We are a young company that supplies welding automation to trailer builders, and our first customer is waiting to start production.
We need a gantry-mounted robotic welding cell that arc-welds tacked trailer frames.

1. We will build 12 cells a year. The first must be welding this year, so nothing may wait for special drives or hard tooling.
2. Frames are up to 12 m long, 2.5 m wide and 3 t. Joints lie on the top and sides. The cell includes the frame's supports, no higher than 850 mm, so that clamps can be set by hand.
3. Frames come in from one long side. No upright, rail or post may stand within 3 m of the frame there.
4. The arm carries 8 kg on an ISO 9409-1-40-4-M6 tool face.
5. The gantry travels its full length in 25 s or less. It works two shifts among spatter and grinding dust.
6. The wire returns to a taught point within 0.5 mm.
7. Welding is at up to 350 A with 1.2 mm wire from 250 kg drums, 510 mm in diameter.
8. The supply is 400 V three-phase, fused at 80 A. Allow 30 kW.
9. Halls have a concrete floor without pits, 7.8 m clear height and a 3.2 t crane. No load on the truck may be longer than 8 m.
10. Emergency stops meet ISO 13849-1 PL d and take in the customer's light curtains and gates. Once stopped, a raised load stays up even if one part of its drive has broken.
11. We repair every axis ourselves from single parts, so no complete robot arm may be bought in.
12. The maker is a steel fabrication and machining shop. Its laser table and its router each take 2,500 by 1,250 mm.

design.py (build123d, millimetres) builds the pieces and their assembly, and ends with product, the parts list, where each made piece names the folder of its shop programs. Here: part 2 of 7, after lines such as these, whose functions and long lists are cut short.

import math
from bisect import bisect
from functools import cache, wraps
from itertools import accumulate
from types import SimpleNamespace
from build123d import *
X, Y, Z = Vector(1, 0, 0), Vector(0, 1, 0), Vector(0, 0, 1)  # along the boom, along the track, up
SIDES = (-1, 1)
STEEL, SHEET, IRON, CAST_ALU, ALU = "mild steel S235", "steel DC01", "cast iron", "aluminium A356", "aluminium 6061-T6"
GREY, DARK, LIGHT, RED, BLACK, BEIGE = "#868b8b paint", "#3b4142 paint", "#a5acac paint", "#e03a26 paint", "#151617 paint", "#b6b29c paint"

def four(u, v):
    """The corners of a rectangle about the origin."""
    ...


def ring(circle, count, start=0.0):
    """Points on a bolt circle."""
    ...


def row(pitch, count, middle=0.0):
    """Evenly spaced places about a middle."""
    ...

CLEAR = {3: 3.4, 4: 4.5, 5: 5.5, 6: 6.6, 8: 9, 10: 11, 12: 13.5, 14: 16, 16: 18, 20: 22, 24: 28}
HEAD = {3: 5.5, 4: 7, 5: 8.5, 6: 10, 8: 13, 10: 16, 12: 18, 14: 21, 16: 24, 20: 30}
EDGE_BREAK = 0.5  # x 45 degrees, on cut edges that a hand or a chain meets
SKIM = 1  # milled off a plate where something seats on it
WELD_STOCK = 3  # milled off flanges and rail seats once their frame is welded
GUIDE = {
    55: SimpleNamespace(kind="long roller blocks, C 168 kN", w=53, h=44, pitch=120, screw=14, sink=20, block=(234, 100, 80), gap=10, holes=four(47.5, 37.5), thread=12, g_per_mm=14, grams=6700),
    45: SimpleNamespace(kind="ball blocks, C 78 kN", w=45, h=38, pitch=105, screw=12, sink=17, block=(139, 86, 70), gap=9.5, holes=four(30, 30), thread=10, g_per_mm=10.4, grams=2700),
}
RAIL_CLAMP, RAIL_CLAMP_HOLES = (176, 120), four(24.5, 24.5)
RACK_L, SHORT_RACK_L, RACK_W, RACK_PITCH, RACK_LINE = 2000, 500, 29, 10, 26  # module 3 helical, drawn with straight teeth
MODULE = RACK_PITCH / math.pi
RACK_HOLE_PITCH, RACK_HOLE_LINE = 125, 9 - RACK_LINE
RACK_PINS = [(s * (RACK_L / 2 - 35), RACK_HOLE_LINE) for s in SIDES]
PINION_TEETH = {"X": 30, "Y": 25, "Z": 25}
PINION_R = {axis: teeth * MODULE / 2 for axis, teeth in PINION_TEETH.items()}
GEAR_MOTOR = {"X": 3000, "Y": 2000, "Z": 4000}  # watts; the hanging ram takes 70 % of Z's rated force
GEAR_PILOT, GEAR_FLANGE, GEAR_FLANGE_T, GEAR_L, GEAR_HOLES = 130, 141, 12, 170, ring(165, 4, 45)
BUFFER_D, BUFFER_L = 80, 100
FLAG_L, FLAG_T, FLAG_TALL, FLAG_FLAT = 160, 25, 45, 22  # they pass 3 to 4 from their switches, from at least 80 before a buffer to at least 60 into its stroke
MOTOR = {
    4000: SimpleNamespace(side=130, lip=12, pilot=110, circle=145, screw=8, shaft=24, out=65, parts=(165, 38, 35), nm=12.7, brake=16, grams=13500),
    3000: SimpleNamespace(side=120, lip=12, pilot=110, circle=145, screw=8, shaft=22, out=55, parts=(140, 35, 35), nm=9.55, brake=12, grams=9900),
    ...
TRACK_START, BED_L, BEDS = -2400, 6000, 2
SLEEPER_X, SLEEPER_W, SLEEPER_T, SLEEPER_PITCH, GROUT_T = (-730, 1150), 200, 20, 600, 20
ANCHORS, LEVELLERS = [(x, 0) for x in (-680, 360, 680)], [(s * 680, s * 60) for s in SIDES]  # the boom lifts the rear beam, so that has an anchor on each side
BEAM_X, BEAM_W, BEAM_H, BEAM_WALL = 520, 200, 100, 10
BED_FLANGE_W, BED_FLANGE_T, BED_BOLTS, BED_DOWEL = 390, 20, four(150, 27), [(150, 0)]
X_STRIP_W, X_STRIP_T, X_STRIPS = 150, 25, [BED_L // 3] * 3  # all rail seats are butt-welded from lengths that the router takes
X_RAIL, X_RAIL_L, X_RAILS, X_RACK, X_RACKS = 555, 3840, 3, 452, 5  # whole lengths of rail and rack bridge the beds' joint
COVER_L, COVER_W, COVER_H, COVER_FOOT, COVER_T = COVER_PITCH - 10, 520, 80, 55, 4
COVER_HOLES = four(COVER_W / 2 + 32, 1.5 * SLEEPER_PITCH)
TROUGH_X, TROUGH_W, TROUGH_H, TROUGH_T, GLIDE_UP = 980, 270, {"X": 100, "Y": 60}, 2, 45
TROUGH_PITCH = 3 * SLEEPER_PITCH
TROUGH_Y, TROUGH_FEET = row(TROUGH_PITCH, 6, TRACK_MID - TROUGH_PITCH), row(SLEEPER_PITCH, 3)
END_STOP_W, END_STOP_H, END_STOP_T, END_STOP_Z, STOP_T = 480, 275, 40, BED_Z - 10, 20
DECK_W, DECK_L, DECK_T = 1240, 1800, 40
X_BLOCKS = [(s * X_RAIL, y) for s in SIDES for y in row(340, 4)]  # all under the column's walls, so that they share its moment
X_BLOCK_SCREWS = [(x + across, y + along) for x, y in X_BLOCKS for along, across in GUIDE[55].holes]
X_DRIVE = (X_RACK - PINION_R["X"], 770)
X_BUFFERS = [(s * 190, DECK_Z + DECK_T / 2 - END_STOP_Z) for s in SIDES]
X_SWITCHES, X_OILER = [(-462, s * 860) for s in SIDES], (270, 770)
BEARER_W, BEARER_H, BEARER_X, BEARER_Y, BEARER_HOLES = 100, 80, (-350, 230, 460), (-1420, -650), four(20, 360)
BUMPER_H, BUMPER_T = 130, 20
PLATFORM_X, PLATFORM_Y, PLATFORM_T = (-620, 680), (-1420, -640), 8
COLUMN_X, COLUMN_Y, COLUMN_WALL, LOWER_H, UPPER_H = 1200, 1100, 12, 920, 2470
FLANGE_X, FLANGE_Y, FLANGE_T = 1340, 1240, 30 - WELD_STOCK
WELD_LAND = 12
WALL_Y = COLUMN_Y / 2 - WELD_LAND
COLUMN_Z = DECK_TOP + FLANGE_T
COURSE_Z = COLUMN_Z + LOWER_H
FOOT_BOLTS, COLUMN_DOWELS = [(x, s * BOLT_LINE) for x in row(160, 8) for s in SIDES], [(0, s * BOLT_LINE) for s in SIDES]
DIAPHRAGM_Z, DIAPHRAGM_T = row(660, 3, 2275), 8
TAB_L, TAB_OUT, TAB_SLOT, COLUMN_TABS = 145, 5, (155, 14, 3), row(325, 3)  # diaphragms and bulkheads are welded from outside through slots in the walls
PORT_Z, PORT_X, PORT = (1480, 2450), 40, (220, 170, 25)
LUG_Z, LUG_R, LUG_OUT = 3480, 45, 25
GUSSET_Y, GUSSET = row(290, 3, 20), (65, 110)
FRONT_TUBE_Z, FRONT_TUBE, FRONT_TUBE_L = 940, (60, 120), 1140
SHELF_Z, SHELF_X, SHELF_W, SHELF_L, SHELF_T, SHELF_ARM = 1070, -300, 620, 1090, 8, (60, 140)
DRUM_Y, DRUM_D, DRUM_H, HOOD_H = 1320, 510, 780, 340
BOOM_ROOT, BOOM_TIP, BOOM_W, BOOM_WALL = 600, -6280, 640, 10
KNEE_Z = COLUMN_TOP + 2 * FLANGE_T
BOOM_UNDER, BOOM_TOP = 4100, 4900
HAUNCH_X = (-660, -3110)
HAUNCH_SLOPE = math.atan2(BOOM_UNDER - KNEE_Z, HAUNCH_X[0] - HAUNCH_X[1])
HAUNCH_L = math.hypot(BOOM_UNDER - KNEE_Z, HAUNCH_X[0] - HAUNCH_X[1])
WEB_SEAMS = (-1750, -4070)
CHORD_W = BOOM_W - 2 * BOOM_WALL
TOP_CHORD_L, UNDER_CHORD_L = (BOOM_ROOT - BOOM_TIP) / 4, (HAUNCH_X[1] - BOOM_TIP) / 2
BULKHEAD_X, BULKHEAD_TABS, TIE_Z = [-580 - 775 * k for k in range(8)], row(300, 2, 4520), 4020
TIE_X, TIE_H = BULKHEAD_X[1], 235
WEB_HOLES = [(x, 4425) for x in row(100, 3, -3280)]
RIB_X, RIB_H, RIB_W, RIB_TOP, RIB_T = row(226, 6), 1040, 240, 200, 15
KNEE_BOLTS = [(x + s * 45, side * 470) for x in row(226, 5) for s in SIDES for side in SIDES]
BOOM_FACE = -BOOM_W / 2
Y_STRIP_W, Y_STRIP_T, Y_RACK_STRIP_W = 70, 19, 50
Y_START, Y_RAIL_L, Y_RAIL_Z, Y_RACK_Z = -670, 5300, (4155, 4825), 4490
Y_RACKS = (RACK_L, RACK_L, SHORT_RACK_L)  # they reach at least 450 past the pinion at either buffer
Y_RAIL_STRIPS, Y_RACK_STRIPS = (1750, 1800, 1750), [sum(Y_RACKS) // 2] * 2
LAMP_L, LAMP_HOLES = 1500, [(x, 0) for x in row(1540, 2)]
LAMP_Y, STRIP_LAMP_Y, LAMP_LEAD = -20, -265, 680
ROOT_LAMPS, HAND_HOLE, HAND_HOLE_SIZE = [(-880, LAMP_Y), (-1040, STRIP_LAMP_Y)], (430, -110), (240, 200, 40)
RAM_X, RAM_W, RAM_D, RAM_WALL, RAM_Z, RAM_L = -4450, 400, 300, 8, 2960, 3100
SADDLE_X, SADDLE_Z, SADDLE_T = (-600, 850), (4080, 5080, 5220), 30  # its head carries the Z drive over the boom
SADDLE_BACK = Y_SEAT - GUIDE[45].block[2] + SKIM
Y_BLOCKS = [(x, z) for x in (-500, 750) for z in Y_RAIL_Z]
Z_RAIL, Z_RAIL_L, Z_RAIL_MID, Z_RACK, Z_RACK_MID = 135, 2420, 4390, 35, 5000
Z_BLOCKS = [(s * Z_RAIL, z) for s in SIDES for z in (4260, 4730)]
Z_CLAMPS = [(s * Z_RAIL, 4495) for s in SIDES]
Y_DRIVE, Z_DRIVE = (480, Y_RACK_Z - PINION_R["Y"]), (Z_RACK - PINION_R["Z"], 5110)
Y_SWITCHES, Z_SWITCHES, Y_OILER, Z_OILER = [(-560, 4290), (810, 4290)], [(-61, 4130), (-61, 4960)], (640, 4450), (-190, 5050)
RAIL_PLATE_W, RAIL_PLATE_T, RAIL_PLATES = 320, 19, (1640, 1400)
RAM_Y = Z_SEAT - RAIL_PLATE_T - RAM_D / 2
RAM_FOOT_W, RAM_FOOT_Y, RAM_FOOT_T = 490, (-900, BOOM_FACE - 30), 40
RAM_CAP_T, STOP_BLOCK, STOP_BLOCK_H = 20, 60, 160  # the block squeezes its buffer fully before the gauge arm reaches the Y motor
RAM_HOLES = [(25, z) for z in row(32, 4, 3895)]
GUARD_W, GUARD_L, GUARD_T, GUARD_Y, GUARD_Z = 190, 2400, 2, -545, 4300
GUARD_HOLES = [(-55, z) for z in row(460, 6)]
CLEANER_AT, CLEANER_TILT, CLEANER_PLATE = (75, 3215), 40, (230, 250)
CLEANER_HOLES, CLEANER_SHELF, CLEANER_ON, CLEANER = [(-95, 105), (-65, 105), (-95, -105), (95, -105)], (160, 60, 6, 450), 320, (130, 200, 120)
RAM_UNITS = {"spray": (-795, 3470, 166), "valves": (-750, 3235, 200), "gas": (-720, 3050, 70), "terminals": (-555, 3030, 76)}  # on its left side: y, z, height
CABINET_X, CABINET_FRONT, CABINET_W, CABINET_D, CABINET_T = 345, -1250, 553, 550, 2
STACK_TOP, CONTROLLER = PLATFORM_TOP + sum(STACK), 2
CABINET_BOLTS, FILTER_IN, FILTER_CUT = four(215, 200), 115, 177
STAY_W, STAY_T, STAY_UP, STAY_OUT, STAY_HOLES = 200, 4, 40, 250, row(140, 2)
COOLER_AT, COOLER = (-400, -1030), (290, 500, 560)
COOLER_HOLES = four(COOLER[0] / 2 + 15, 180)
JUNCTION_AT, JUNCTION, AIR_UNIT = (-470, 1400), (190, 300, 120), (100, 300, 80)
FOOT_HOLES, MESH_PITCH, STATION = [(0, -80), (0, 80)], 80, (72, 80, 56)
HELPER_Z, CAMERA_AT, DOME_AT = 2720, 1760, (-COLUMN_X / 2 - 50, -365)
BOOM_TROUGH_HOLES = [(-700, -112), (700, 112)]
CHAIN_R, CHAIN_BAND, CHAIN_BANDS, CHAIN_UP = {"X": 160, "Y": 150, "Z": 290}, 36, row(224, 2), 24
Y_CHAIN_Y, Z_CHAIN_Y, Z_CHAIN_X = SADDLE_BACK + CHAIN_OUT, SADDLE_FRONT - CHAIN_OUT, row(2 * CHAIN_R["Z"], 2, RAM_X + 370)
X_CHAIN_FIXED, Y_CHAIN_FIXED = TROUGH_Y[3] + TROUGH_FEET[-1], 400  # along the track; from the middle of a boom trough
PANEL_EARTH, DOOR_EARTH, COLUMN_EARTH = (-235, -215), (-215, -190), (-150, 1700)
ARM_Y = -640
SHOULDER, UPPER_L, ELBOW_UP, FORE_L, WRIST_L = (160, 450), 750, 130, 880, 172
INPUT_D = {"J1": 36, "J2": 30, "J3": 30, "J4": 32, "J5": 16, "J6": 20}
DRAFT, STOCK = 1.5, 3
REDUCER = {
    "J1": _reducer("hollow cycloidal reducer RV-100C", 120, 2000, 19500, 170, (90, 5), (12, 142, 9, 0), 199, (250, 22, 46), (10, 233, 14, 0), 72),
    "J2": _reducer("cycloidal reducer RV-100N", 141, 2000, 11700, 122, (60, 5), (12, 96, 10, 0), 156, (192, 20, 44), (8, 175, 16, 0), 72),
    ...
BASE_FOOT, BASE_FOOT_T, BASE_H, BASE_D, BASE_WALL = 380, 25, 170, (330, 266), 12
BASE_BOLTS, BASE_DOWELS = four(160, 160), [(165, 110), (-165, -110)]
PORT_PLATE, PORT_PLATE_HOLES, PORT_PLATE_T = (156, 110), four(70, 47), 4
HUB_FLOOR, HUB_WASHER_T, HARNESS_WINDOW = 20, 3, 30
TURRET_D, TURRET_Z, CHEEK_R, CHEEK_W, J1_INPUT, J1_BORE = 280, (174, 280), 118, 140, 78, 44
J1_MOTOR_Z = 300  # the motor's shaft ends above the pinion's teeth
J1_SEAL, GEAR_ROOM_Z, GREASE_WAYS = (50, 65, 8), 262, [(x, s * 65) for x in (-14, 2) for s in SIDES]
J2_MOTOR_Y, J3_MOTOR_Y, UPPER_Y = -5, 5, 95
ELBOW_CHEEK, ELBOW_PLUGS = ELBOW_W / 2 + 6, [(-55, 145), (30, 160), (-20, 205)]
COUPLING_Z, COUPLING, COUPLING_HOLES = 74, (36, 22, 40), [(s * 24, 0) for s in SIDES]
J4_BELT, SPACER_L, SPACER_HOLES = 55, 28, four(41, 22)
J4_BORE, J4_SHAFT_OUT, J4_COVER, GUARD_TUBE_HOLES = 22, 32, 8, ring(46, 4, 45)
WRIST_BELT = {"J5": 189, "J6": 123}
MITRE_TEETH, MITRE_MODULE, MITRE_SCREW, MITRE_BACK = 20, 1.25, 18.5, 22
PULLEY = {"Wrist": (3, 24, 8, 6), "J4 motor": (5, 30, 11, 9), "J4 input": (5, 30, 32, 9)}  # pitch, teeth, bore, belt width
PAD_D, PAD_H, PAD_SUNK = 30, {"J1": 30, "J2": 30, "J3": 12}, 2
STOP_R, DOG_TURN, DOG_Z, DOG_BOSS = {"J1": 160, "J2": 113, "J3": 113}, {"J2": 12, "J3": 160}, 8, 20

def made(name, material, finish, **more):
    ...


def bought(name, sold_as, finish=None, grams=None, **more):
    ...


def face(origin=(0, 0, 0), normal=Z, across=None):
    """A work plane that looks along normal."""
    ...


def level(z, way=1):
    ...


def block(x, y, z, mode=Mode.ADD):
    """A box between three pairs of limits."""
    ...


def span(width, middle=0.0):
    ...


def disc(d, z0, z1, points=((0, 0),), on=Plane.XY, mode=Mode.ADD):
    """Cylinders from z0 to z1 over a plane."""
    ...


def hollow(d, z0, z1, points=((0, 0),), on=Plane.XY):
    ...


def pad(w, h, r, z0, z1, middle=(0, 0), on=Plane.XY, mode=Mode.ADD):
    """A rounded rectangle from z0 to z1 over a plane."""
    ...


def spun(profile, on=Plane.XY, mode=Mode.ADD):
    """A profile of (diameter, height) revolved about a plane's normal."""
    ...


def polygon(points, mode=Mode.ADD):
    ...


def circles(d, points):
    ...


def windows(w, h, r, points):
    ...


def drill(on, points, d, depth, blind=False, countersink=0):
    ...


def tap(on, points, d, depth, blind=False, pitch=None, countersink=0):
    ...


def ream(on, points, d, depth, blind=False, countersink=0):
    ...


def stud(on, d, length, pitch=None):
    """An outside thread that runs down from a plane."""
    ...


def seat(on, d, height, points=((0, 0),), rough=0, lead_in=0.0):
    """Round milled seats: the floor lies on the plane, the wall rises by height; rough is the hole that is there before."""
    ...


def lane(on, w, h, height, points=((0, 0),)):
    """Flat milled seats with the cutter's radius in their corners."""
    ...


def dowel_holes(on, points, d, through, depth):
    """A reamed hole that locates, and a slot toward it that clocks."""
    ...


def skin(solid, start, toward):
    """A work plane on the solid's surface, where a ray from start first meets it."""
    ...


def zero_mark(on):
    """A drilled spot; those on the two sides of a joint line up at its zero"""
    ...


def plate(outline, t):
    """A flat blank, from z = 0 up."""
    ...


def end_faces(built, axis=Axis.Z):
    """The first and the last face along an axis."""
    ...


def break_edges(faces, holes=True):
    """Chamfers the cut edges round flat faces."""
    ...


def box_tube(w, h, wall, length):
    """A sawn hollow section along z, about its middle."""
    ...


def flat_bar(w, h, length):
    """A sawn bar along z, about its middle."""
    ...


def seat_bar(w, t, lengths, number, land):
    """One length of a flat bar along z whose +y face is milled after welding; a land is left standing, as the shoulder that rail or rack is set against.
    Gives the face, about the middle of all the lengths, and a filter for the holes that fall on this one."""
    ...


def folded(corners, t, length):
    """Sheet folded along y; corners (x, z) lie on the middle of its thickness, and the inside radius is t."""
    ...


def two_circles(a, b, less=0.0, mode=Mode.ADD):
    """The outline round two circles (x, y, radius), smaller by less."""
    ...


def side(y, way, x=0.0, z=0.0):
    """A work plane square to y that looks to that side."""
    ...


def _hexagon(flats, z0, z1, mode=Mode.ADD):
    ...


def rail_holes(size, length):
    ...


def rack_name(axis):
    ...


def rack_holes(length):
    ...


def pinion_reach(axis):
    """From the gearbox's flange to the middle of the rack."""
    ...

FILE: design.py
def keyed(d, z0, z1, on=Plane.XY, mode=Mode.ADD):
    """A shaft end, or its bore: with a DIN 6885 key from 19 up, with a flat below."""
    with BuildSketch(on.offset(z0)) as section:
        Circle(d / 2)
        with Locations((d / 2, 0)):
            if d >= 19:
                Rectangle(5, 6)
            else:
                Rectangle(1, d, mode=Mode.SUBTRACT)
    extrude(section.sketch, z1 - z0, dir=on.z_dir, mode=mode)


@bought("{} gearbox", rack_name, "#22262b paint", 13500)
def make_gearbox(axis):
    m = MOTOR[GEAR_MOTOR[axis]]
    with BuildPart() as case:
        spun([(0, 30), (GEAR_PILOT - 2, 30), (GEAR_PILOT - 0.04, 29), (GEAR_PILOT - 0.04, 0), (134, 0), (134, -95), (110, -105), (110, -GEAR_L), (0, -GEAR_L)])
        pad(GEAR_FLANGE, GEAR_FLANGE, 12, -GEAR_FLANGE_T, 0)
        pad(m.side + 4, m.side + 4, 8, -GEAR_L, 30 - GEAR_L, on=Plane.XY.rotated((0, 0, 45)))
        hollow(50.06, -60, 30)
        hollow(100, -60, -40)
        hollow(44.06, -GEAR_L, -60)
        hollow(50.06, -80, -70)
        hollow(m.pilot, -GEAR_L, 5 - GEAR_L)
        hollow(CLEAR[10], -GEAR_FLANGE_T, 0, GEAR_HOLES)
        tap(level(-GEAR_L, -1), ring(m.circle, 4), m.screw, 20)
    return case.part


@bought("{} pinion", rack_name, "steel", 3600)
def make_pinion(axis):
    """The planet carrier, output shaft and pinion; a tooth points to +x."""
    teeth, r, reach = PINION_TEETH[axis], PINION_R[axis], pinion_reach(axis)
    base = r * math.cos(math.radians(20))
    involute = lambda radius: math.tan(angle := math.acos(min(base / radius, 1))) - angle
    flank = [(radius, math.pi / 2 / teeth + involute(r) - involute(radius)) for radius in (r - 1.25 * MODULE, base, r, r + 0.9 * MODULE)]
    tooth = [(radius, -half) for radius, half in flank] + flank[::-1]
    with BuildPart() as pinion:
        with BuildSketch(level(reach - 13)):
            polygon([(radius * math.cos(a := math.tau * k / teeth + half), radius * math.sin(a)) for k in range(teeth) for radius, half in tooth])
        extrude(amount=26)
        disc(50, -59, reach)
        disc(99, -59.9, -40.1)
        hollow(30.2, -60, -44)
    return pinion.part


@bought("{} sun shaft", rack_name, "steel", 700)
def make_sun_shaft(axis):
    m = MOTOR[GEAR_MOTOR[axis]]
    with BuildPart() as sun:
        disc(44, 10 - GEAR_L, -60.1)
        disc(50, -79.9, -70.1)
        disc(30, -61, -44.2)
        keyed(m.shaft, -GEAR_L, m.out + 2 - GEAR_L, mode=Mode.SUBTRACT)
    return sun.part


def motor_name(watts):
    m, top = MOTOR[watts], 5000 if watts >= 1000 else 6000
    return f"AC servo motor {watts} W 200 V, {m.nm} Nm up to 3000 rpm, top speed {top} rpm, with 24 V holding brake {m.brake} N m and absolute encoder"


def _octagon(m, z0, z1):
    """The motor's body, cut back at its corners for the flange screws."""
    with BuildSketch(level(z0)) as section:
        Rectangle(m.side, m.side)
        Rectangle(m.circle - HEAD[m.screw] - 2, m.circle - HEAD[m.screw] - 2, rotation=45, mode=Mode.INTERSECT)
    extrude(section.sketch, z1 - z0)


@bought("Servo {} W stator", motor_name, BLACK, lambda watts: 0.58 * MOTOR[watts].grams)
def make_stator(watts):
    """The flange face is z = 0 and the shaft points up."""
    m = MOTOR[watts]
    length = m.parts[0]
    with BuildPart() as stator:
        pad(m.side, m.side, m.side / 20, -m.lip, 0)
        spun([(0, 0), (m.pilot - 0.04, 0), (m.pilot - 0.04, 2.4), (m.pilot - 1, 2.9), (0, 2.9)])
        _octagon(m, -length, -m.lip)
        if watts > 200:
            disc(0.3 * m.side, 0, 0.68 * m.side, on=face((0, 0, 0.2 * m.side - length), X))  # power and brake socket
        else:
            block((-m.side / 2 - 7, 0), span(12), (2 - length, 20 - length))  # keyed socket and plug for power, brake and encoder
        hollow(m.shaft + 1.06, -length, 3)
        hollow(0.55 * m.side + 1, 6 - length, -m.lip - 2)
        if watts > 200:
            hollow(CLEAR[m.screw], -m.lip, 0, ring(m.circle, 4, 45))
        else:
            tap(level(0), ring(m.circle, 4, 45), m.screw, m.lip)
    return stator.part


@bought("Servo {} W rotor", motor_name, "steel", lambda watts: 0.24 * MOTOR[watts].grams)
def make_rotor(watts):
    m = MOTOR[watts]
    with BuildPart() as rotor:
        disc(m.shaft + 1, 8 - sum(m.parts), 3)
        disc(0.55 * m.side, 6.1 - m.parts[0], -m.lip - 2.1)
        keyed(m.shaft, 3, m.out)
    return rotor.part


@bought("Servo {} W brake", motor_name, "#2c2f31 paint", lambda watts: 0.14 * MOTOR[watts].grams)
def make_brake(watts):
    m = MOTOR[watts]
    with BuildPart() as brake:
        _octagon(m, -sum(m.parts[:2]), -m.parts[0])
        hollow(m.shaft + 2, -sum(m.parts), 0)
    return brake.part


@bought("Servo {} W encoder", motor_name, "black plastic", lambda watts: 0.04 * MOTOR[watts].grams)
def make_encoder(watts):
    m = MOTOR[watts]
    back, front = -sum(m.parts), -sum(m.parts[:2])
    with BuildPart() as encoder:
        spun([(0, back), (0.75 * m.side, back), (0.85 * m.side, back + 4), (0.85 * m.side, front), (0, front)])
        if watts > 200:
            disc(18, 0, 0.6 * m.side, on=face((0, 0, front - 11), X))  # signal socket
        hollow(m.shaft + 2, back + 6, front)
    return encoder.part


@bought("Buffer", "polyurethane buffer 80 x 100 on a steel plate, stud M12", "black rubber", 520)
def make_buffer():
    with BuildPart() as buffer:
        spun([(0, 0), (BUFFER_D, 0), (BUFFER_D, BUFFER_L - 15), (BUFFER_D - 20, BUFFER_L), (0, BUFFER_L)])
        stud(level(0), 12, 18)
    return buffer.part


@bought("Limit switch", "inductive overtravel switch M18x1 with lock nut, range 8 mm, 24 V, normally closed", "nickel", 90)
def make_limit_switch():
    with BuildPart() as switch:
        _hexagon(24, 0, 4)
        disc(16, 4, 22)
        stud(level(0), 18, 70, pitch=1)
    return switch.part


@bought("Lubricator", "automatic grease lubricator 125 ml, stud M12", "#d8d2b8 plastic", 330)
def make_lubricator():
    with BuildPart() as lubricator:
        spun([(0, 0), (26, 0), (26, 10), (70, 28), (70, 105), (60, 112), (0, 112)])
        stud(level(0), 12, 14)
    return lubricator.part


# ---------------------------------------------------------------- track

@made("Sleeper", STEEL, DARK)
def make_sleeper():
    with BuildPart() as sleeper:
        with BuildSketch() as outline:
            with Locations((sum(SLEEPER_X) / 2, 0)):
                RectangleRounded(SLEEPER_X[1] - SLEEPER_X[0], SLEEPER_W, 15)
        plate(outline, SLEEPER_T)
        break_edges(end_faces(sleeper))
        drill(level(SLEEPER_T), ANCHORS, CLEAR[20], SLEEPER_T)
        tap(level(SLEEPER_T), LEVELLERS, 16, SLEEPER_T)
        tap(level(SLEEPER_T), [(x, 0) for x, y in COVER_HOLES[::2]] + [(TROUGH_X + x, 0) for x in CHAIN_BANDS], 8, SLEEPER_T)
    return sleeper.part


@bought("Grout pad", "non-shrink epoxy resin grout, poured under a sleeper once the bed is level", "#77756e paint", 11000, material="resin")
def make_grout_pad():
    with BuildPart() as grout:
        pad(-2 * SLEEPER_X[0], SLEEPER_W, 15, 0, GROUT_T)
        hollow(20, 0, GROUT_T, ANCHORS)
        hollow(16.2, 0, GROUT_T, LEVELLERS)
    return grout.part


@made("Track beam {}", STEEL, DARK)
def make_track_beam(length):
    with BuildPart() as beam:
        box_tube(BEAM_W, BEAM_H, BEAM_WALL, length)
    return beam.part


@made("Bed flange", STEEL, DARK)
def make_bed_flange():
    """About the middle of its beam."""
    with BuildPart() as flange:
        with BuildSketch() as outline:
            with Locations((0, -WELD_LAND / 2)):
                RectangleRounded(BED_FLANGE_W, BEAM_H + WELD_LAND, 6)
        plate(outline, BED_FLANGE_T)
        break_edges(end_faces(flange))
        drill(level(BED_FLANGE_T), BED_BOLTS, CLEAR[16], BED_FLANGE_T)
        ream(level(BED_FLANGE_T), BED_DOWEL, 16, BED_FLANGE_T)
    return flange.part


@made("Track strip {}", STEEL, DARK)
def make_track_strip(number):
    with BuildPart() as strip:
        top, here = seat_bar(X_STRIP_W, X_STRIP_T, X_STRIPS, number, (X_RACK + RACK_LINE - BEAM_X, X_RAIL - GUIDE[55].w / 2 - BEAM_X))
        if number in (1, len(X_STRIPS)):  # the seat's two free ends
            break_edges([end_faces(strip)[number > 1]])
        tap(top, here((X_RAIL - BEAM_X, z) for z in rail_holes(55, BED_L)), 14, X_STRIP_T)
        tap(top, here((X_RACK - across - BEAM_X, along) for along, across in rack_holes(BED_L)), 8, X_STRIP_T, countersink=8 + 2 * EDGE_BREAK)
    return strip.part


@made("Track end stop", STEEL, DARK)
def make_track_end_stop():
    with BuildPart() as stop:
        with BuildSketch() as outline:
            half = [(BEAM_X + BEAM_W / 2, 0), (BEAM_X + BEAM_W / 2, BEAM_H + 30), (BEAM_X - 40, BEAM_H + 30), (BEAM_X - 80, END_STOP_H - 35), (END_STOP_W / 2 + 40, END_STOP_H - 35), (END_STOP_W / 2, END_STOP_H)]
            polygon(half + [(-x, y) for x, y in reversed(half)])
        plate(outline, END_STOP_T)
        break_edges(end_faces(stop))
        tap(level(END_STOP_T), X_BUFFERS, 12, 22, blind=True)
    return stop.part


@made("Switch flag {}", STEEL, GREY)
def make_switch_flag(width):
    with BuildPart() as flag:
        with BuildSketch() as outline:
            RectangleRounded(FLAG_L, width, 5)
        plate(outline, FLAG_T)
    return flag.part


@made("Track cover", STEEL, LIGHT)
def make_track_cover():
    """A tread plate over the sleepers."""
    half = [(COVER_W / 2, COVER_H), (COVER_W / 2, COVER_T / 2), (COVER_W / 2 + COVER_FOOT, COVER_T / 2)]
    with BuildPart() as cover:
        folded([(-x, z) for x, z in reversed(half)] + half, COVER_T, COVER_L)
        break_edges(end_faces(cover, Axis.X) + end_faces(cover, Axis.Y))
        drill(level(COVER_T), COVER_HOLES, 10, COVER_T)
    return cover.part


def _trough(trough, height, length, holes):
    folded([(-TROUGH_W / 2, height), (-TROUGH_W / 2, TROUGH_T / 2), (TROUGH_W / 2, TROUGH_T / 2), (TROUGH_W / 2, height)], TROUGH_T, length)
    break_edges([*trough.faces().group_by(Axis.Z)[-1], *end_faces(trough, Axis.Y)])
    drill(level(TROUGH_T), holes, 10, TROUGH_T)


@made("Floor trough", SHEET, DARK)
def make_floor_trough():
    """Deep enough for the chain's upper run to glide on its lower one; past the fixed end it is raised, and the run glides on its floor."""
    with BuildPart() as trough:
        _trough(trough, TROUGH_H["X"], TROUGH_PITCH - 10, [(x, y) for x in CHAIN_BANDS for y in TROUGH_FEET])
    return trough.part


# ---------------------------------------------------------------- carriage and column

def around(middles, holes):
    return [(x + u, y + v) for x, y in middles for u, v in holes]


def flipped(points):
    """The same points, as a plane that looks down counts them."""
    return [(x, -y) for x, y in points]


def gearbox_seat(on, middle, t):
    """A spot face, a bore for the gearbox's pilot and its four screws."""
    seat(on.offset(-SKIM), 200, SKIM, [middle], rough=GEAR_PILOT - 6)
    seat(on.offset(-t), GEAR_PILOT, t - SKIM, [middle], rough=GEAR_PILOT - 6, lead_in=0.8)
    tap(on.offset(-SKIM), around([middle], GEAR_HOLES), 10, t - SKIM)


@made("Carriage deck", STEEL, GREY)
def make_carriage_deck():
    screws, top = X_BLOCK_SCREWS, level(DECK_T)
    with BuildPart() as deck:
        with BuildSketch() as outline:
            RectangleRounded(DECK_W, DECK_L, 20)
            windows(760, 860, 100, [(0, 0)])
            circles(GEAR_PILOT - 6, [X_DRIVE])
        plate(outline, DECK_T)
        break_edges(end_faces(deck), holes=False)
        drill(top, four(150, 520), 8, DECK_T)  # it is held by them on the table
        lane(level(SKIM, -1), 106, 200, SKIM, X_BLOCKS)
        gearbox_seat(top, X_DRIVE, DECK_T)
        seat(top.offset(-14), 20, 14, screws, rough=CLEAR[12])
        drill(top, screws, CLEAR[12], DECK_T)
        tap(top, FOOT_BOLTS, 24, DECK_T)
        ream(top, COLUMN_DOWELS, 16, DECK_T)
        tap(top, X_SWITCHES, 18, DECK_T, pitch=1)
        tap(top, [X_OILER], 12, DECK_T)
    return deck.part


@made("Platform bearer", STEEL, GREY)
def make_platform_bearer():
    with BuildPart() as bearer:
        box_tube(BEARER_W, BEARER_H, 10, BEARER_Y[1] - BEARER_Y[0])
        tap(face((0, BEARER_H / 2, 0), Y), BEARER_HOLES, 10, 10)
    return bearer.part


@made("Bumper", STEEL, GREY)
def make_bumper():
    with BuildPart() as bumper:
        with BuildSketch() as outline:
            RectangleRounded(BEARER_X[-1] - BEARER_X[0] + BEARER_W, BUMPER_H, 6)
        plate(outline, BUMPER_T)
        break_edges(end_faces(bumper))
    return bumper.part


@made("Platform", STEEL, GREY)
def make_platform():
    with BuildPart() as platform:
        with BuildSketch() as outline:
            with Locations((sum(PLATFORM_X) / 2, sum(PLATFORM_Y) / 2)):
                RectangleRounded(PLATFORM_X[1] - PLATFORM_X[0], PLATFORM_Y[1] - PLATFORM_Y[0], 30)
        plate(outline, PLATFORM_T)
        break_edges(end_faces(platform), holes=False)
        tap(level(PLATFORM_T), around([(CABINET_X, CABINET_FRONT + CABINET_D / 2)], CABINET_BOLTS), 8, PLATFORM_T)
        tap(level(PLATFORM_T), around([COOLER_AT], COOLER_HOLES), 8, PLATFORM_T)
        drill(level(PLATFORM_T), around([(x, sum(BEARER_Y) / 2) for x in BEARER_X], BEARER_HOLES), 12, PLATFORM_T)
    return platform.part


def _flange(flange, window):
    """Its top is the joint's face."""
    with BuildSketch() as outline:
        RectangleRounded(FLANGE_X, FLANGE_Y, 20)
        windows(*window, 100, [(0, 0)])
    plate(outline, FLANGE_T + WELD_STOCK)
    drill(level(0, -1), four(160, 600) + four(640, 600), 8, FLANGE_T + WELD_STOCK, countersink=8 + 2 * EDGE_BREAK)  # it is held by them on the table
    lane(level(FLANGE_T), FLANGE_X / 2 + 30, FLANGE_Y + 10, WELD_STOCK, [(x, 0) for x in row(FLANGE_X / 2, 2)])
    break_edges(end_faces(flange), holes=False)
    ream(level(0, -1), COLUMN_DOWELS, 16, FLANGE_T, countersink=16 + 2 * EDGE_BREAK)


@made("Column foot flange", STEEL, GREY)
def make_column_foot_flange():
    with BuildPart() as flange:
        _flange(flange, (1040, 920))
        drill(level(FLANGE_T), FOOT_BOLTS, CLEAR[24], FLANGE_T)
    return flange.part


@made("Column top flange", STEEL, GREY)
def make_column_top_flange():
    with BuildPart() as flange:
        _flange(flange, (1000, 560))
        tap(level(FLANGE_T), KNEE_BOLTS, 24, FLANGE_T)
        tap(level(0, -1), flipped([DOME_AT]), 10, 14, blind=True)
    return flange.part


@made("Column lower face", STEEL, GREY)
def make_column_lower_face():
    with BuildPart() as wall:
        with BuildSketch() as outline:
            Rectangle(COLUMN_Y, LOWER_H, align=(Align.CENTER, Align.MIN))
        plate(outline, COLUMN_WALL)
        break_edges(end_faces(wall))
        tap(face((0, FRONT_TUBE_Z - COLUMN_Z, COLUMN_WALL)), ears(STATION[1]), 6, COLUMN_WALL)  # for the stop button at the back; in front the tube covers them
    return wall.part


@made("Column upper face", STEEL, GREY)
def make_column_upper_face():
    eyes = [(s * (COLUMN_Y / 2 + LUG_OUT), LUG_Z - COURSE_Z) for s in SIDES]
    with BuildPart() as wall:
        with BuildSketch() as outline:
            Rectangle(COLUMN_Y, UPPER_H, align=(Align.CENTER, Align.MIN))
            with Locations((0, LUG_Z - COURSE_Z)):  # lifting lugs
                SlotCenterToCenter(COLUMN_Y + 2 * LUG_OUT, 2 * LUG_R)
            circles(40, eyes)
            circles(14, [(DOME_AT[1], UPPER_H - 30)])  # for the camera's lead
        plate(outline, COLUMN_WALL)
        break_edges(end_faces(wall))
    return wall.part


@made("Column lower side", STEEL, GREY)
def make_column_lower_side():
    with BuildPart() as wall:
        with BuildSketch() as outline:
            Rectangle(COLUMN_X - 2 * COLUMN_WALL, LOWER_H, align=(Align.CENTER, Align.MIN))
        plate(outline, COLUMN_WALL)
    return wall.part


@made("Column upper side", STEEL, GREY)
def make_column_upper_side():
    with BuildPart() as wall:
        with BuildSketch() as outline:
            Rectangle(COLUMN_X - 2 * COLUMN_WALL, UPPER_H, align=(Align.CENTER, Align.MIN))
            windows(*PORT, [(PORT_X, z - COURSE_Z) for z in PORT_Z])
            windows(*TAB_SLOT, [(x, z + DIAPHRAGM_T / 2 - COURSE_Z) for x in COLUMN_TABS for z in DIAPHRAGM_Z])
        plate(outline, COLUMN_WALL)
        break_edges(end_faces(wall))
        tap(level(COLUMN_WALL), [(JUNCTION_AT[0], z - COURSE_Z) for z in (*span(JUNCTION[1] + 24, JUNCTION_AT[1]), *span(130, HELPER_Z))], 6, COLUMN_WALL)
        tap(level(COLUMN_WALL), [(COLUMN_EARTH[0], COLUMN_EARTH[1] - COURSE_Z)], 6, COLUMN_WALL)
        tap(level(COLUMN_WALL), [(CABINET_X + x, STACK_TOP + STAY_UP - COURSE_Z) for x in STAY_HOLES], 8, COLUMN_WALL)
    return wall.part


@made("Column diaphragm", STEEL, GREY)
def make_column_diaphragm():
    with BuildPart() as diaphragm:
        with BuildSketch() as outline:
            Rectangle(COLUMN_X - 2 * COLUMN_WALL, 2 * (WALL_Y - COLUMN_WALL))
            chamfer(outline.vertices(), 25)
            with Locations(*[(x, 0) for x in COLUMN_TABS]):
                Rectangle(TAB_L, 2 * (WALL_Y - COLUMN_WALL + TAB_OUT))
            windows(860, 740, 150, [(0, 0)])
        plate(outline, DIAPHRAGM_T)
    return diaphragm.part


@made("Gusset", STEEL, GREY)
def make_gusset():
    out, down = GUSSET
    with BuildPart() as gusset:
        with BuildSketch() as outline:
            polygon([(10, 0), (out, 0), (out, 20), (15, down), (0, down), (0, 10)])
        plate(outline, COLUMN_WALL)
    return gusset.part


@made("Front tube", STEEL, LIGHT)
def make_front_tube():
    with BuildPart() as tube:
        box_tube(*FRONT_TUBE, 4, FRONT_TUBE_L)
        break_edges(end_faces(tube))
        drill(face((-FRONT_TUBE[0] / 2, 0, 0), -X), [(0, z) for z in row(510, 3)], 25, 4, countersink=25 + 2 * EDGE_BREAK)
    return tube.part


@made("Shelf arm", STEEL, GREY)
def make_shelf_arm():
    with BuildPart() as arm:
        box_tube(*SHELF_ARM, 5, SHELF_L + 20)
        break_edges(end_faces(arm))
    return arm.part


@made("Drum shelf", STEEL, LIGHT)
def make_drum_shelf():
    with BuildPart() as shelf:
        with BuildSketch() as outline:
            RectangleRounded(SHELF_W, SHELF_L, 30)
        plate(outline, SHELF_T)
        break_edges(end_faces(shelf))
    return shelf.part


@made("Drum ring", STEEL, LIGHT)
def make_drum_ring():
    with BuildPart() as rim:
        with BuildSketch() as outline:
            Circle(DRUM_D / 2 + 30)
            circles(DRUM_D + 4, [(0, 0)])
        plate(outline, COLUMN_WALL)
        break_edges(end_faces(rim))
    return rim.part


# ---------------------------------------------------------------- knee and boom

def haunch_z(x):
    return KNEE_Z + (HAUNCH_X[0] - x) * math.tan(HAUNCH_SLOPE)


@made("Knee flange", STEEL, GREY)
def make_knee_flange():
    with BuildPart() as flange:
        _flange(flange, (900, 480))
        drill(level(FLANGE_T), KNEE_BOLTS, CLEAR[24], FLANGE_T)
    return flange.part


def _web(web, under, holes=()):
    """A length of the boom's side over the given lower edge; heights count from the boom's underside."""
    right, left = under[0][0], under[-1][0]
    with BuildSketch() as outline:
        polygon([(x, z - BOOM_UNDER) for x, z in [*under, (left, BOOM_TOP), (right, BOOM_TOP)]])
        tabs = [(x, z) for x in BULKHEAD_X for z in BULKHEAD_TABS] + [(TIE_X, TIE_Z)]
        with Locations(*[(x, z - BOOM_UNDER) for x, z in tabs if left < x < right]):
            RectangleRounded(*TAB_SLOT, rotation=90, mode=Mode.SUBTRACT)
        if holes:
            circles(12, [(x, z - BOOM_UNDER) for x, z in holes])
    plate(outline, BOOM_WALL)
    break_edges(end_faces(web))


@made("Boom root web", STEEL, GREY)
def make_boom_root_web():
    with BuildPart() as web:
        _web(web, [(BOOM_ROOT, KNEE_Z), (HAUNCH_X[0], KNEE_Z), (WEB_SEAMS[0], haunch_z(WEB_SEAMS[0]))])
    return web.part


@made("Boom middle web", STEEL, GREY)
def make_boom_middle_web():
    with BuildPart() as web:
        _web(web, [(WEB_SEAMS[0], haunch_z(WEB_SEAMS[0])), (HAUNCH_X[1], BOOM_UNDER), (WEB_SEAMS[1], BOOM_UNDER)], WEB_HOLES)
    return web.part


@made("Boom tip web", STEEL, GREY)
def make_boom_tip_web():
    with BuildPart() as web:
        _web(web, [(WEB_SEAMS[1], BOOM_UNDER), (BOOM_TIP, BOOM_UNDER)])
    return web.part


@made("Boom top chord", STEEL, GREY)
def make_boom_top_chord():
    with BuildPart() as chord:
        with BuildSketch() as outline:
            Rectangle(TOP_CHORD_L, CHORD_W)
            windows(*HAND_HOLE_SIZE, [HAND_HOLE])  # hand hole and cable way
        plate(outline, BOOM_WALL)
        break_edges(end_faces(chord))
        tap(face((0, Y_CHAIN_Y, BOOM_WALL)), BOOM_TROUGH_HOLES + [(Y_CHAIN_FIXED, y) for y in CHAIN_BANDS], 8, BOOM_WALL)
    return chord.part


@made("Boom under chord", STEEL, GREY)
def make_boom_under_chord():
    with BuildPart() as chord:
        with BuildSketch() as outline:
            Rectangle(UNDER_CHORD_L, CHORD_W)
            circles(12, [(LAMP_LEAD - UNDER_CHORD_L / 2, y) for y in (LAMP_Y, STRIP_LAMP_Y)])
        plate(outline, BOOM_WALL)
        break_edges(end_faces(chord))
        tap(level(BOOM_WALL), [(x + s * UNDER_CHORD_L / 2, y) for s, (x, _) in zip((1, -1), LAMP_HOLES) for y in (LAMP_Y, STRIP_LAMP_Y)], 6, BOOM_WALL)
    return chord.part


@made("Haunch plate", STEEL, GREY)
def make_haunch_plate():
    """x runs from the knee up the slope, to minus its length."""
    with BuildPart() as haunch:
        with BuildSketch() as outline:
            Rectangle(HAUNCH_L, CHORD_W, align=(Align.MAX, Align.CENTER))
            circles(12, around(ROOT_LAMPS, [(LAMP_LEAD, 0)]))
        plate(outline, BOOM_WALL)
        break_edges(end_faces(haunch), holes=False)
        tap(level(BOOM_WALL), around(ROOT_LAMPS, LAMP_HOLES), 6, BOOM_WALL)
        tap(level(BOOM_WALL), [(-CAMERA_AT, LAMP_Y)], 10, BOOM_WALL)
    return haunch.part


@made("Boom bulkhead", STEEL, GREY)
def make_boom_bulkhead():
    with BuildPart() as bulkhead:
        with BuildSketch() as outline:
            Rectangle(CHORD_W, BOOM_TOP - BOOM_UNDER - 2 * BOOM_WALL)
            chamfer(outline.vertices(), 25)
            with Locations(*[(0, z - (BOOM_UNDER + BOOM_TOP) / 2) for z in BULKHEAD_TABS]):
                Rectangle(CHORD_W + 2 * TAB_OUT, TAB_L)
            windows(400, 540, 120, [(0, 0)])
        plate(outline, DIAPHRAGM_T)
    return bulkhead.part


@made("Haunch tie", STEEL, GREY)
def make_haunch_tie():
    with BuildPart() as tie:
        with BuildSketch() as outline:
            with Locations((0, BOOM_UNDER + BOOM_WALL - TIE_Z)):
                Rectangle(CHORD_W, TIE_H, align=(Align.CENTER, Align.MAX))
            Rectangle(CHORD_W + 2 * TAB_OUT, TAB_L)
            windows(300, 100, 40, [(0, -55)])
        plate(outline, DIAPHRAGM_T)
    return tie.part


@made("Boom tip plate", STEEL, GREY)
def make_boom_tip_plate():
    with BuildPart() as tip:
        with BuildSketch() as outline:
            RectangleRounded(BOOM_W + 20, BOOM_TOP - BOOM_UNDER + 20, 6)
        plate(outline, BOOM_WALL)
        break_edges(end_faces(tip))
    return tip.part


@made("Knee back plate", STEEL, GREY)
def make_knee_back_plate():
    with BuildPart() as back:
        with BuildSketch() as outline:
            Rectangle(BOOM_W + 20, BOOM_TOP - KNEE_Z, align=(Align.CENTER, Align.MIN))
        plate(outline, BOOM_WALL)
        break_edges(end_faces(back))
    return back.part


@made("Knee rib", STEEL, GREY)
def make_knee_rib():
    with BuildPart() as rib:
        with BuildSketch() as outline:
            polygon([(12, 0), (RIB_W, 0), (RIB_W, 240), (RIB_TOP, RIB_H - 25), (RIB_TOP - 25, RIB_H), (0, RIB_H), (0, 12)])
            circles(40, [(RIB_TOP - 60, RIB_H - 60)])
        plate(outline, RIB_T)
        break_edges(end_faces(rib))
    return rib.part


@made("Boom lug", STEEL, GREY)
def make_boom_lug():
    with BuildPart() as lug:
        with BuildSketch() as outline:
            polygon([(-90, 0), (90, 0), (0, 130)])
            fillet(outline.vertices().sort_by(Axis.Y)[-1], 45)
            circles(40, [(0, 50)])
        plate(outline, COLUMN_WALL)
    return lug.part


@made("Boom rail strip {}", STEEL, GREY)
def make_boom_rail_strip(number):
    with BuildPart() as strip:
        top, here = seat_bar(Y_STRIP_W, Y_STRIP_T, Y_RAIL_STRIPS, number, (-Y_STRIP_W / 2, -GUIDE[45].w / 2))
        tap(top, here((0, z) for z in rail_holes(45, Y_RAIL_L)), 12, Y_STRIP_T)
    return strip.part


@made("Boom rack strip", STEEL, GREY)
def make_boom_rack_strip():
    with BuildPart() as strip:
        top, here = seat_bar(Y_RACK_STRIP_W, Y_STRIP_T, Y_RACK_STRIPS, 1, (RACK_LINE + RACK_HOLE_LINE, Y_RACK_STRIP_W / 2))
        tap(top, here((0, along) for along, _ in rack_holes(sum(Y_RACKS))), 8, Y_STRIP_T)
    return strip.part


@made("Buffer bracket", STEEL, GREY)
def make_buffer_bracket():
    out = BOOM_FACE - SADDLE_BACK + SADDLE_T / 2
    with BuildPart() as bracket:
        with BuildSketch() as outline:
            polygon([(0, -75), (0, 75), (-out - 45, 45), (-out - 45, -45)])
        plate(outline, STOP_T)
        tap(level(STOP_T), [(-out, 0)], 12, STOP_T)
    return bracket.part


# ---------------------------------------------------------------- saddle and ram

def on_saddle(points):
    """Points (from the ram's middle, above the floor) as the saddle plate counts them."""
    return [(x, z - SADDLE_Z[0]) for x, z in points]


@made("Saddle", STEEL, GREY)
def make_saddle():
    (left, right), (low, shoulder, high) = SADDLE_X, SADDLE_Z
    front, back = level(SADDLE_T), level(0, -1)
    with BuildPart() as saddle:
        with BuildSketch() as outline:
            polygon(on_saddle([(left, low), (right, low), (right, shoulder), (260, high), (-200, high), (left, BOOM_TOP)]))
            fillet(outline.vertices(), 20)
            circles(GEAR_PILOT - 6, on_saddle([Y_DRIVE, Z_DRIVE]))
        plate(outline, SADDLE_T)
        break_edges(end_faces(saddle), holes=False)
        drill(front, on_saddle([(x, z) for x in (-330, 300) for z in (4260, 4590)]), 8, SADDLE_T)  # it is held by them on the table
        lane(back.offset(-SKIM), 110, 92, SKIM, flipped(on_saddle(Y_BLOCKS)))
        lane(front.offset(-SKIM), 92, 110, SKIM, on_saddle(Z_BLOCKS))
        lane(front.offset(-SKIM), RAIL_CLAMP[1] + 8, RAIL_CLAMP[0] / 2 + 12, SKIM, on_saddle(Z_CLAMPS))
        gearbox_seat(front, on_saddle([Y_DRIVE])[0], SADDLE_T)
        gearbox_seat(back, flipped(on_saddle([Z_DRIVE]))[0], SADDLE_T)
        drill(front, around(on_saddle(Y_BLOCKS + Z_BLOCKS), GUIDE[45].holes) + around(on_saddle(Z_CLAMPS), RAIL_CLAMP_HOLES), CLEAR[10], SADDLE_T)
        tap(front, on_saddle(Y_SWITCHES + Z_SWITCHES), 18, SADDLE_T, pitch=1)
        tap(front, on_saddle([Y_OILER, Z_OILER]), 12, SADDLE_T)
        tap(face((0, 0, SADDLE_T / 2), -Y), [(0, 0)], 12, 22, blind=True)
        tap(face((0, high - low, SADDLE_T / 2), Y), [(0, 0)], 12, 22, blind=True)
    return saddle.part


RAM_MID = RAM_Z + RAM_L / 2

@made("Ram tube", STEEL, GREY)
def make_ram_tube():
    with BuildPart() as tube:
        box_tube(RAM_W, RAM_D, RAM_WALL, RAM_L)
        for s in SIDES:
            tap(face((s * RAM_W / 2, GUARD_Y - RAM_Y, GUARD_Z - RAM_MID), X * s), GUARD_HOLES, 8, RAM_WALL)
        tap(face((CLEANER_AT[0], -RAM_D / 2, CLEANER_AT[1] - RAM_MID), -Y), CLEANER_HOLES, 8, RAM_WALL)
        tap(face((0, -RAM_D / 2, -RAM_MID), -Y), RAM_HOLES, 8, RAM_WALL)
        for y, z, height in RAM_UNITS.values():
            tap(face((-RAM_W / 2, y - RAM_Y, z - RAM_MID), -X), ears(height), 6, RAM_WALL)
    return tube.part


@made("Ram rail plate {}", STEEL, GREY)
def make_ram_rail_plate(number):
    under_rack = lambda holes: [(Z_RACK - across, Z_RACK_MID - RAM_MID + along) for along, across in holes]
    with BuildPart() as strip:
        top, here = seat_bar(RAIL_PLATE_W, RAIL_PLATE_T, RAIL_PLATES, number, (Z_RACK + RACK_LINE, Z_RAIL - GUIDE[45].w / 2))
        drill(top.offset(WELD_STOCK), here(((Z_RACK + Z_RAIL) / 2, z) for z in row(250, 12, 50)), 8, RAIL_PLATE_T + WELD_STOCK)  # it is held by them on the table
        tap(top, here((s * Z_RAIL, Z_RAIL_MID - RAM_MID + z) for s in SIDES for z in rail_holes(45, Z_RAIL_L)), 12, RAIL_PLATE_T)
        tap(top, here(under_rack(rack_holes(RACK_L))), 8, RAIL_PLATE_T)
        ream(top, here(under_rack(RACK_PINS)), 8, RAIL_PLATE_T)
    return strip.part


@made("Ram foot", STEEL, GREY)
def make_ram_foot():
    """About the arm's first axis."""
    with BuildPart() as foot:
        with BuildSketch() as outline:
            with Locations((0, sum(RAM_FOOT_Y) / 2 - ARM_Y)):
                RectangleRounded(RAM_FOOT_W, RAM_FOOT_Y[1] - RAM_FOOT_Y[0], 20)
            circles(200, [(0, 0)])
        plate(outline, RAM_FOOT_T)
        break_edges(end_faces(foot), holes=False)
        drill(level(RAM_FOOT_T), four(225, 228), 8, RAM_FOOT_T)  # it is held by them on the table
        lane(level(SKIM, -1), BASE_FOOT + 10, BASE_FOOT + 10, SKIM)
        tap(level(SKIM, -1), BASE_BOLTS, 16, 26, blind=True)
        dowel_holes(level(SKIM, -1), [(y, -x) for x, y in BASE_DOWELS], 8, RAM_FOOT_T - SKIM, 13)
    return foot.part


@made("Ram cap", STEEL, GREY)
def make_ram_cap():  # it reaches back over the saddle's buffer
    with BuildPart() as cap:
        with BuildSketch() as outline:
            with Locations((0, 65)):
                RectangleRounded(RAM_W + 24, RAM_D + 154, 20)
            windows(260, 180, 40, [(0, 0)])
        plate(outline, RAM_CAP_T)
        break_edges(end_faces(cap))
    return cap.part


@made("Stop block", STEEL, GREY)
def make_stop_block():
    with BuildPart() as stop:
        flat_bar(STOP_BLOCK, STOP_BLOCK, STOP_BLOCK_H)
    return stop.part


@made("Rail guard", SHEET, LIGHT)
def make_rail_guard():
    with BuildPart() as guard:
        with BuildSketch() as outline:
            RectangleRounded(GUARD_W, GUARD_L, 8)
            circles(10, GUARD_HOLES)
        plate(outline, GUARD_T)
        break_edges(end_faces(guard), holes=False)
    return guard.part


# ---------------------------------------------------------------- the arm's bought drive parts

def reducer_name(joint):
    return f"{REDUCER[joint].sold_as}, {REDUCER[joint].ratio}:1, with output bearing and seals"


@bought("{} reducer case", reducer_name, "blackened steel", lambda joint: 0.44 * REDUCER[joint].grams)
def make_reducer_case(joint):
    """All parts of a reducer count z from its hub's face inward."""
    r = REDUCER[joint]
    with BuildPart() as case:
        spun([(0, 2), (r.body - 1, 2), (r.body - 0.04, 2.5), (r.body - 0.04, r.length - 0.5), (r.body - 1, r.length), (0, r.length)])
        disc(*r.flange)
        hollow(r.hub + 0.06, 0, r.length)
        hollow(r.hub + 5.06, 6, r.length - 6)
        hollow(CLEAR[r.case_bolts[0]], *r.flange[1:], r.case_holes)
        if joint == "J4":  # end cover with the input shaft's seal and a seat for the guard tube
            spun([(r.body - 1, 0), (r.body - 1, 2), (60, 2), (60, J4_COVER), (INPUT_D[joint] + 0.2, J4_COVER), (INPUT_D[joint] + 0.2, 0.5), (r.hub + 1, 0.5), (r.hub + 1, 0)], level(r.length))
            tap(level(r.length + J4_COVER), GUARD_TUBE_HOLES, 3, J4_COVER - 1.5)
    return case.part


@bought("{} reducer hub", reducer_name, "steel", lambda joint: (0.54 if joint < "J4" else 0.5) * REDUCER[joint].grams)
def make_reducer_hub(joint):
    r = REDUCER[joint]
    (pilot, rise), size = r.pilot, r.hub_bolts[0]
    with BuildPart() as hub:
        spun([(0, -rise), (pilot - 1, -rise), (pilot - 0.03, 0.5 - rise), (pilot - 0.03, 0), (r.hub, 0), (r.hub, r.length), (0, r.length)])
        disc(r.hub + 5, 6.03, r.length - 6.03)  # the output bearing's inner race
        if joint == "J1":
            disc(2 * J1_INPUT - INPUT_D[joint] - 0.6, r.length, r.length + 14)  # centre gear, module 1.5, 80 teeth; it and its pinion are drawn at their pitch circles
            disc(J1_SEAL[0], r.length + 14, r.length + 30)  # centre tube
            hollow(J1_BORE, -rise, r.length + 30)
        else:
            hollow(INPUT_D[joint] + 0.06, -rise if joint == "J4" else 10, r.length)
            hollow(INPUT_D[joint] + 4.06, 14, 20)
        tap(level(0, -1), r.hub_holes, size, 2 * size + 1)
    return hub.part


J1_SET_SCREW = face((0, 14.5, J1_MOTOR_Z - BASE_H - 20), Y)


@bought("{} reducer input", reducer_name, "steel", lambda joint: {"J1": 260, "J2": 320, "J3": 260, "J4": 230, "J5": 30, "J6": 45}[joint])
def make_reducer_input(joint):
    """The input gear of a cycloidal reducer, or the wave generator."""
    r, d = REDUCER[joint], INPUT_D[joint]
    m = MOTOR[r.watts]
    with BuildPart() as gear:
        if joint == "J1":
            motor = J1_MOTOR_Z - BASE_H
            disc(d, r.length + 1, r.length + 15)  # solid pinion, module 1.5, 24 teeth
            disc(32, r.length + 15, motor - 4)
            keyed(m.shaft, motor - m.out - 1, motor, mode=Mode.SUBTRACT)
            tap(J1_SET_SCREW.offset(1.5), [(0, 0)], 4, 7)
            return gear.part
        disc(d + 4, 14.05, 19.95)
        if joint == "J4":
            disc(d, -J4_SHAFT_OUT, r.length + 2)
            block((d / 2 - 0.5, d), span(d), (-J4_SHAFT_OUT, -16), Mode.SUBTRACT)
            hollow(J4_BORE, -J4_SHAFT_OUT, r.length + 2)
        elif joint == "J5":
            disc(d, 11, r.length + 2)
            keyed(8, r.length, 43)
        elif joint == "J6":
            disc(d, 11, r.length)
            keyed(8, 11, r.length, mode=Mode.SUBTRACT)
        else:
            motor = UPPER_Y - (J2_MOTOR_Y if joint == "J2" else J3_MOTOR_Y)
            disc(d, 11, motor - 5)
            keyed(m.shaft, motor - m.out - 2, motor, mode=Mode.SUBTRACT)
    return gear.part


def pulley_r(kind):
    pitch, teeth = PULLEY[kind][:2]
    return round(pitch * teeth / math.tau - 0.12 * pitch, 2)


@bought("{} pulley", lambda kind: "timing pulley HTD {}M, {} teeth, bore {}".format(*PULLEY[kind]), "aluminium", material=ALU)
def make_pulley(kind):
    (pitch, teeth, bore, width), r = PULLEY[kind], pulley_r(kind)
    with BuildPart() as pulley:
        with BuildSketch():
            Circle(r)
            circles(0.6 * pitch, ring(2 * r - 0.2 * pitch, teeth))
        extrude(amount=width / 2 + 0.5, both=True)
        for s in SIDES:
            disc(2 * r + 4, s * (width / 2 + 0.5), s * (width / 2 + 1.5))
        hollow(bore, -width, width)
        tap(face((r, 0, 0), X), [(0, 0)], 3, r - bore / 2 + 0.5)
    return pulley.part


def belt_sizes(joint):
    return ("J4 motor", J4_BELT) if joint == "J4" else ("Wrist", WRIST_BELT[joint])


def belt_name(joint):
    kind, centres = belt_sizes(joint)
    pitch, teeth, _, width = PULLEY[kind]
    return f"toothed belt HTD {pitch}M, {2 * centres + pitch * teeth} long, {width} wide, HNBR"


@bought("{} belt", belt_name, "black rubber", material="rubber")
def make_belt(joint):
    kind, centres = belt_sizes(joint)
    wheels = (0, 0, pulley_r(kind)), (centres, 0, pulley_r(kind))
    with BuildPart() as belt:
        with BuildSketch():  # its teeth are left off
            two_circles(*wheels, less=-1.4)
            two_circles(*wheels, less=-0.02, mode=Mode.SUBTRACT)
        extrude(amount=PULLEY[kind][3] / 2, both=True)
    return belt.part


@bought("Mitre gear", "mitre bevel gear module 1.25, 20 teeth, hardened, bore 8", "steel", 28)
def make_mitre_gear():
    """The pitch cone's apex is the origin, and a tooth lies over +x."""
    r, lean, toe = MITRE_TEETH * MITRE_MODULE / 2, math.sqrt(0.5), 0.72
    flank = [(height * MITRE_MODULE, half * MITRE_MODULE) for height, half in ((-1.5, 1.0), (-0.6, 0.92), (0, 0.76), (0.5, 0.56), (0.95, 0.33))]
    heel = [Vector(r + h * lean, s * w, r - h * lean) for s, edge in ((1, flank), (-1, flank[::-1])) for h, w in edge]
    root = (2 * (r - 1.25 * MITRE_MODULE * lean), r + 1.25 * MITRE_MODULE * lean)
    tooth = Solid.make_loft([Wire.make_polygon([p * k for p in heel]) for k in (toe + 0.01, 0.99)], ruled=True)
    with BuildPart() as gear:
        spun([(0, root[1] * toe), (root[0] * toe, root[1] * toe), root, (18, 15.5), (18, MITRE_BACK), (0, MITRE_BACK)])
        with PolarLocations(0, MITRE_TEETH):
            add(tooth)
        hollow(8, 0, MITRE_BACK)
        tap(face((9, 0, MITRE_SCREW), X), [(0, 0)], 3, 5.5)
    return gear.part


BEARING = {688: (8, 10.6, 16, 5), 6805: (25, 28.8, 37, 7)}  # bore, inner ring, outside, width


@bought("Bearing {} inner ring", "BEARING {}")
def make_inner_ring(number):
    bore, middle, _, width = BEARING[number]
    with BuildPart() as race:
        disc(middle, 0, width)
        hollow(bore, 0, width)
    return race.part


@bought("Bearing {} outer ring", "BEARING {}")
def make_outer_ring(number):
    _, middle, outside, width = BEARING[number]
    with BuildPart() as race:
        disc(outside, 0, width)
        chamfer(race.edges().filter_by(GeomType.CIRCLE), 0.3)
        hollow(middle + 0.1, 0, width)
    return race.part


@bought("J1 shaft seal", "rotary shaft seal DIN 3760 A 50 x 65 x 8, NBR", "black rubber", material="rubber")
def make_shaft_seal():
    shaft, bore, width = J1_SEAL
    with BuildPart() as seal:
        spun([(shaft, 2), (shaft + 4, 1), (shaft + 5, width - 2), (bore - 4, width - 2), (bore - 4, 0), (bore + 0.2, 0), (bore + 0.2, width - 1), (bore - 1, width), (shaft + 2, width)])
    return seal.part


@bought("Dowel {}x{}", "ISO2338 {}x{}")
def make_dowel(d, length):
    with BuildPart() as dowel:
        disc(d, 0, length)
        chamfer(dowel.edges().filter_by(GeomType.CIRCLE), d / 10)
    return dowel.part


@bought("Spacer M{}x{}", "steel spacer sleeve for M{}, {} long", "zinc steel", material=STEEL)
def make_spacer(d, length):
    with BuildPart() as spacer:
        disc(2 * d, 0, length)
        hollow(d + 0.3, 0, length)
    return spacer.part


@bought("Shim ring {}", "ground shim ring 8 x 10, {} thick, picked in steps of 0.05 to the gear's mounting distance", "steel", material=STEEL)
def make_shim_ring(t):
    with BuildPart() as shim:
        disc(10, 0, t)
        hollow(8.05, 0, t)
    return shim.part


@bought("Stop pad {}", "polyurethane stop buffer 30 x {} on a steel core, stud M12 of grade 12.9", "black rubber", lambda height: 15 + 3 * height)
def make_stop_pad(height):
    with BuildPart() as stop:
        spun([(0, 0), (PAD_D, 0), (PAD_D, height - 1), (PAD_D - 2, height), (0, height)])
        _hexagon(8, height - 6, height, Mode.SUBTRACT)
        stud(level(0), 12, 14)
    return stop.part


@bought("Harness coupling", "keyed 36-pole harness socket with its plug, 5 A a pin, with cable clamps", "black plastic", 45)
def make_harness_coupling():  # the leads of J4, J5 and J6 part here when the forearm comes off
    w, h, d = COUPLING
    with BuildPart() as coupling:
        pad(w, h, 2, 0, d)
        pad(w + 22, 12, 3, 0, 3)
        hollow(CLEAR[4], 0, 3, COUPLING_HOLES)
    return coupling.part


# ---------------------------------------------------------------- the arm's castings: outer body and room as cast, then the machined piece

PORT_PLANE = face((-182, 0, 87), (-math.cos(math.radians(2)), 0, math.sin(math.radians(2))), Y)
J1_PAD = face((-STOP_R["J1"], 0, BASE_H))
J2_PADS, J3_PADS = side(CHEEK_W / 2 - PAD_SUNK, 1, *SHOULDER), side(ELBOW_CHEEK - PAD_SUNK, 1)


def pad_seats(on, points, stock=PAD_SUNK, blind=True):
    seat(on, PAD_D + 4, stock, points)
    tap(on, points, 12, 16, blind)


@cache
def base_casting():
    with BuildPart() as outer:
        with BuildSketch(level(-STOCK)):
            RectangleRounded(BASE_FOOT, BASE_FOOT, 30)
        extrude(amount=BASE_FOOT_T + STOCK + 2, taper=2)
        spun([(0, 20), (BASE_D[0] + 20, 20), (BASE_D[0], 36), (BASE_D[1], BASE_H - 14), (BASE_D[1] - 20, BASE_H - 4), (178, BASE_H - 4), (174, BASE_H + STOCK), (0, BASE_H + STOCK)])
        with BuildSketch(level(20)), Locations((PORT_PLANE.origin.X - 67 * math.tan(math.radians(2)) + 50, 0)):
            RectangleRounded(100, 184, 10)
        extrude(amount=130, taper=2)
        spun([(0, -30), (PAD_D + 6, -30), (PAD_D + 2, STOCK), (0, STOCK)], J1_PAD)
    with BuildPart() as room:
        inside = [d - 2 * BASE_WALL for d in BASE_D]
        spun([(0, -STOCK), (inside[0] + 4, -STOCK), (inside[0], 34), (inside[1] + 8, 138), (inside[1] - 12, BASE_H - HUB_FLOOR - 2), (80, BASE_H - HUB_FLOOR - 2), (76, BASE_H + 30), (0, BASE_H + 30)])
        pad(120, 76, 10, -90, 1, on=PORT_PLANE)
    return outer.part, room.part


def hub_seat(on, joint, d, wall, rough=0):
    """A faced pad for a reducer's hub, with the bore for its pilot and the holes for its screws."""
    r = REDUCER[joint]
    seat(on, d, STOCK + 3, rough=rough)
    seat(on.offset(-wall), r.pilot[0], wall, rough=rough, lead_in=0.6)
    drill(on, r.hub_holes, CLEAR[r.hub_bolts[0]], wall)


def case_seat(on, joint, sunk, deep, rough, play=0.0):
    """A recess for a reducer's flange, the bore for its case, and its threads."""
    r = REDUCER[joint]
    seat(on, r.flange[0] + 4, sunk, rough=rough)
    seat(on.offset(-deep), r.body + play, deep, rough=rough, lead_in=0.6)
    tap(on, r.case_holes, r.case_bolts[0], 2 * r.case_bolts[0] + 4, blind=True)


@made("Arm base", IRON, BLACK)
def make_arm_base():
    outer, room = base_casting()
    with BuildPart() as base:
        add(outer)
        add(room, mode=Mode.SUBTRACT)
        drill(level(BASE_FOOT_T + 2), four(100, 174), 8, BASE_FOOT_T + STOCK + 2)  # it is held by them on the table
        drill(level(BASE_H - 4), ring(200, 4, 45), 8, 18)  # likewise, when turned over
        lane(level(0, -1), BASE_FOOT + 12, BASE_FOOT + 12, 5)
        seat(level(BASE_H - HUB_FLOOR, -1), 166, 2, rough=76)
        hub_seat(level(BASE_H), "J1", 182, HUB_FLOOR, rough=70)
        pad_seats(J1_PAD, [(0, 0)], STOCK)
        zero_mark(skin(outer, (0, 300, BASE_H - 22), -Y))
        seat(level(BASE_FOOT_T), 32, 2, BASE_BOLTS)
        drill(level(BASE_FOOT_T), BASE_BOLTS, CLEAR[16], BASE_FOOT_T)
        ream(level(0, -1), flipped(BASE_DOWELS), 8, BASE_FOOT_T + 2)
        tap(PORT_PLANE, PORT_PLATE_HOLES, 5, 12, blind=True)
    return base.part
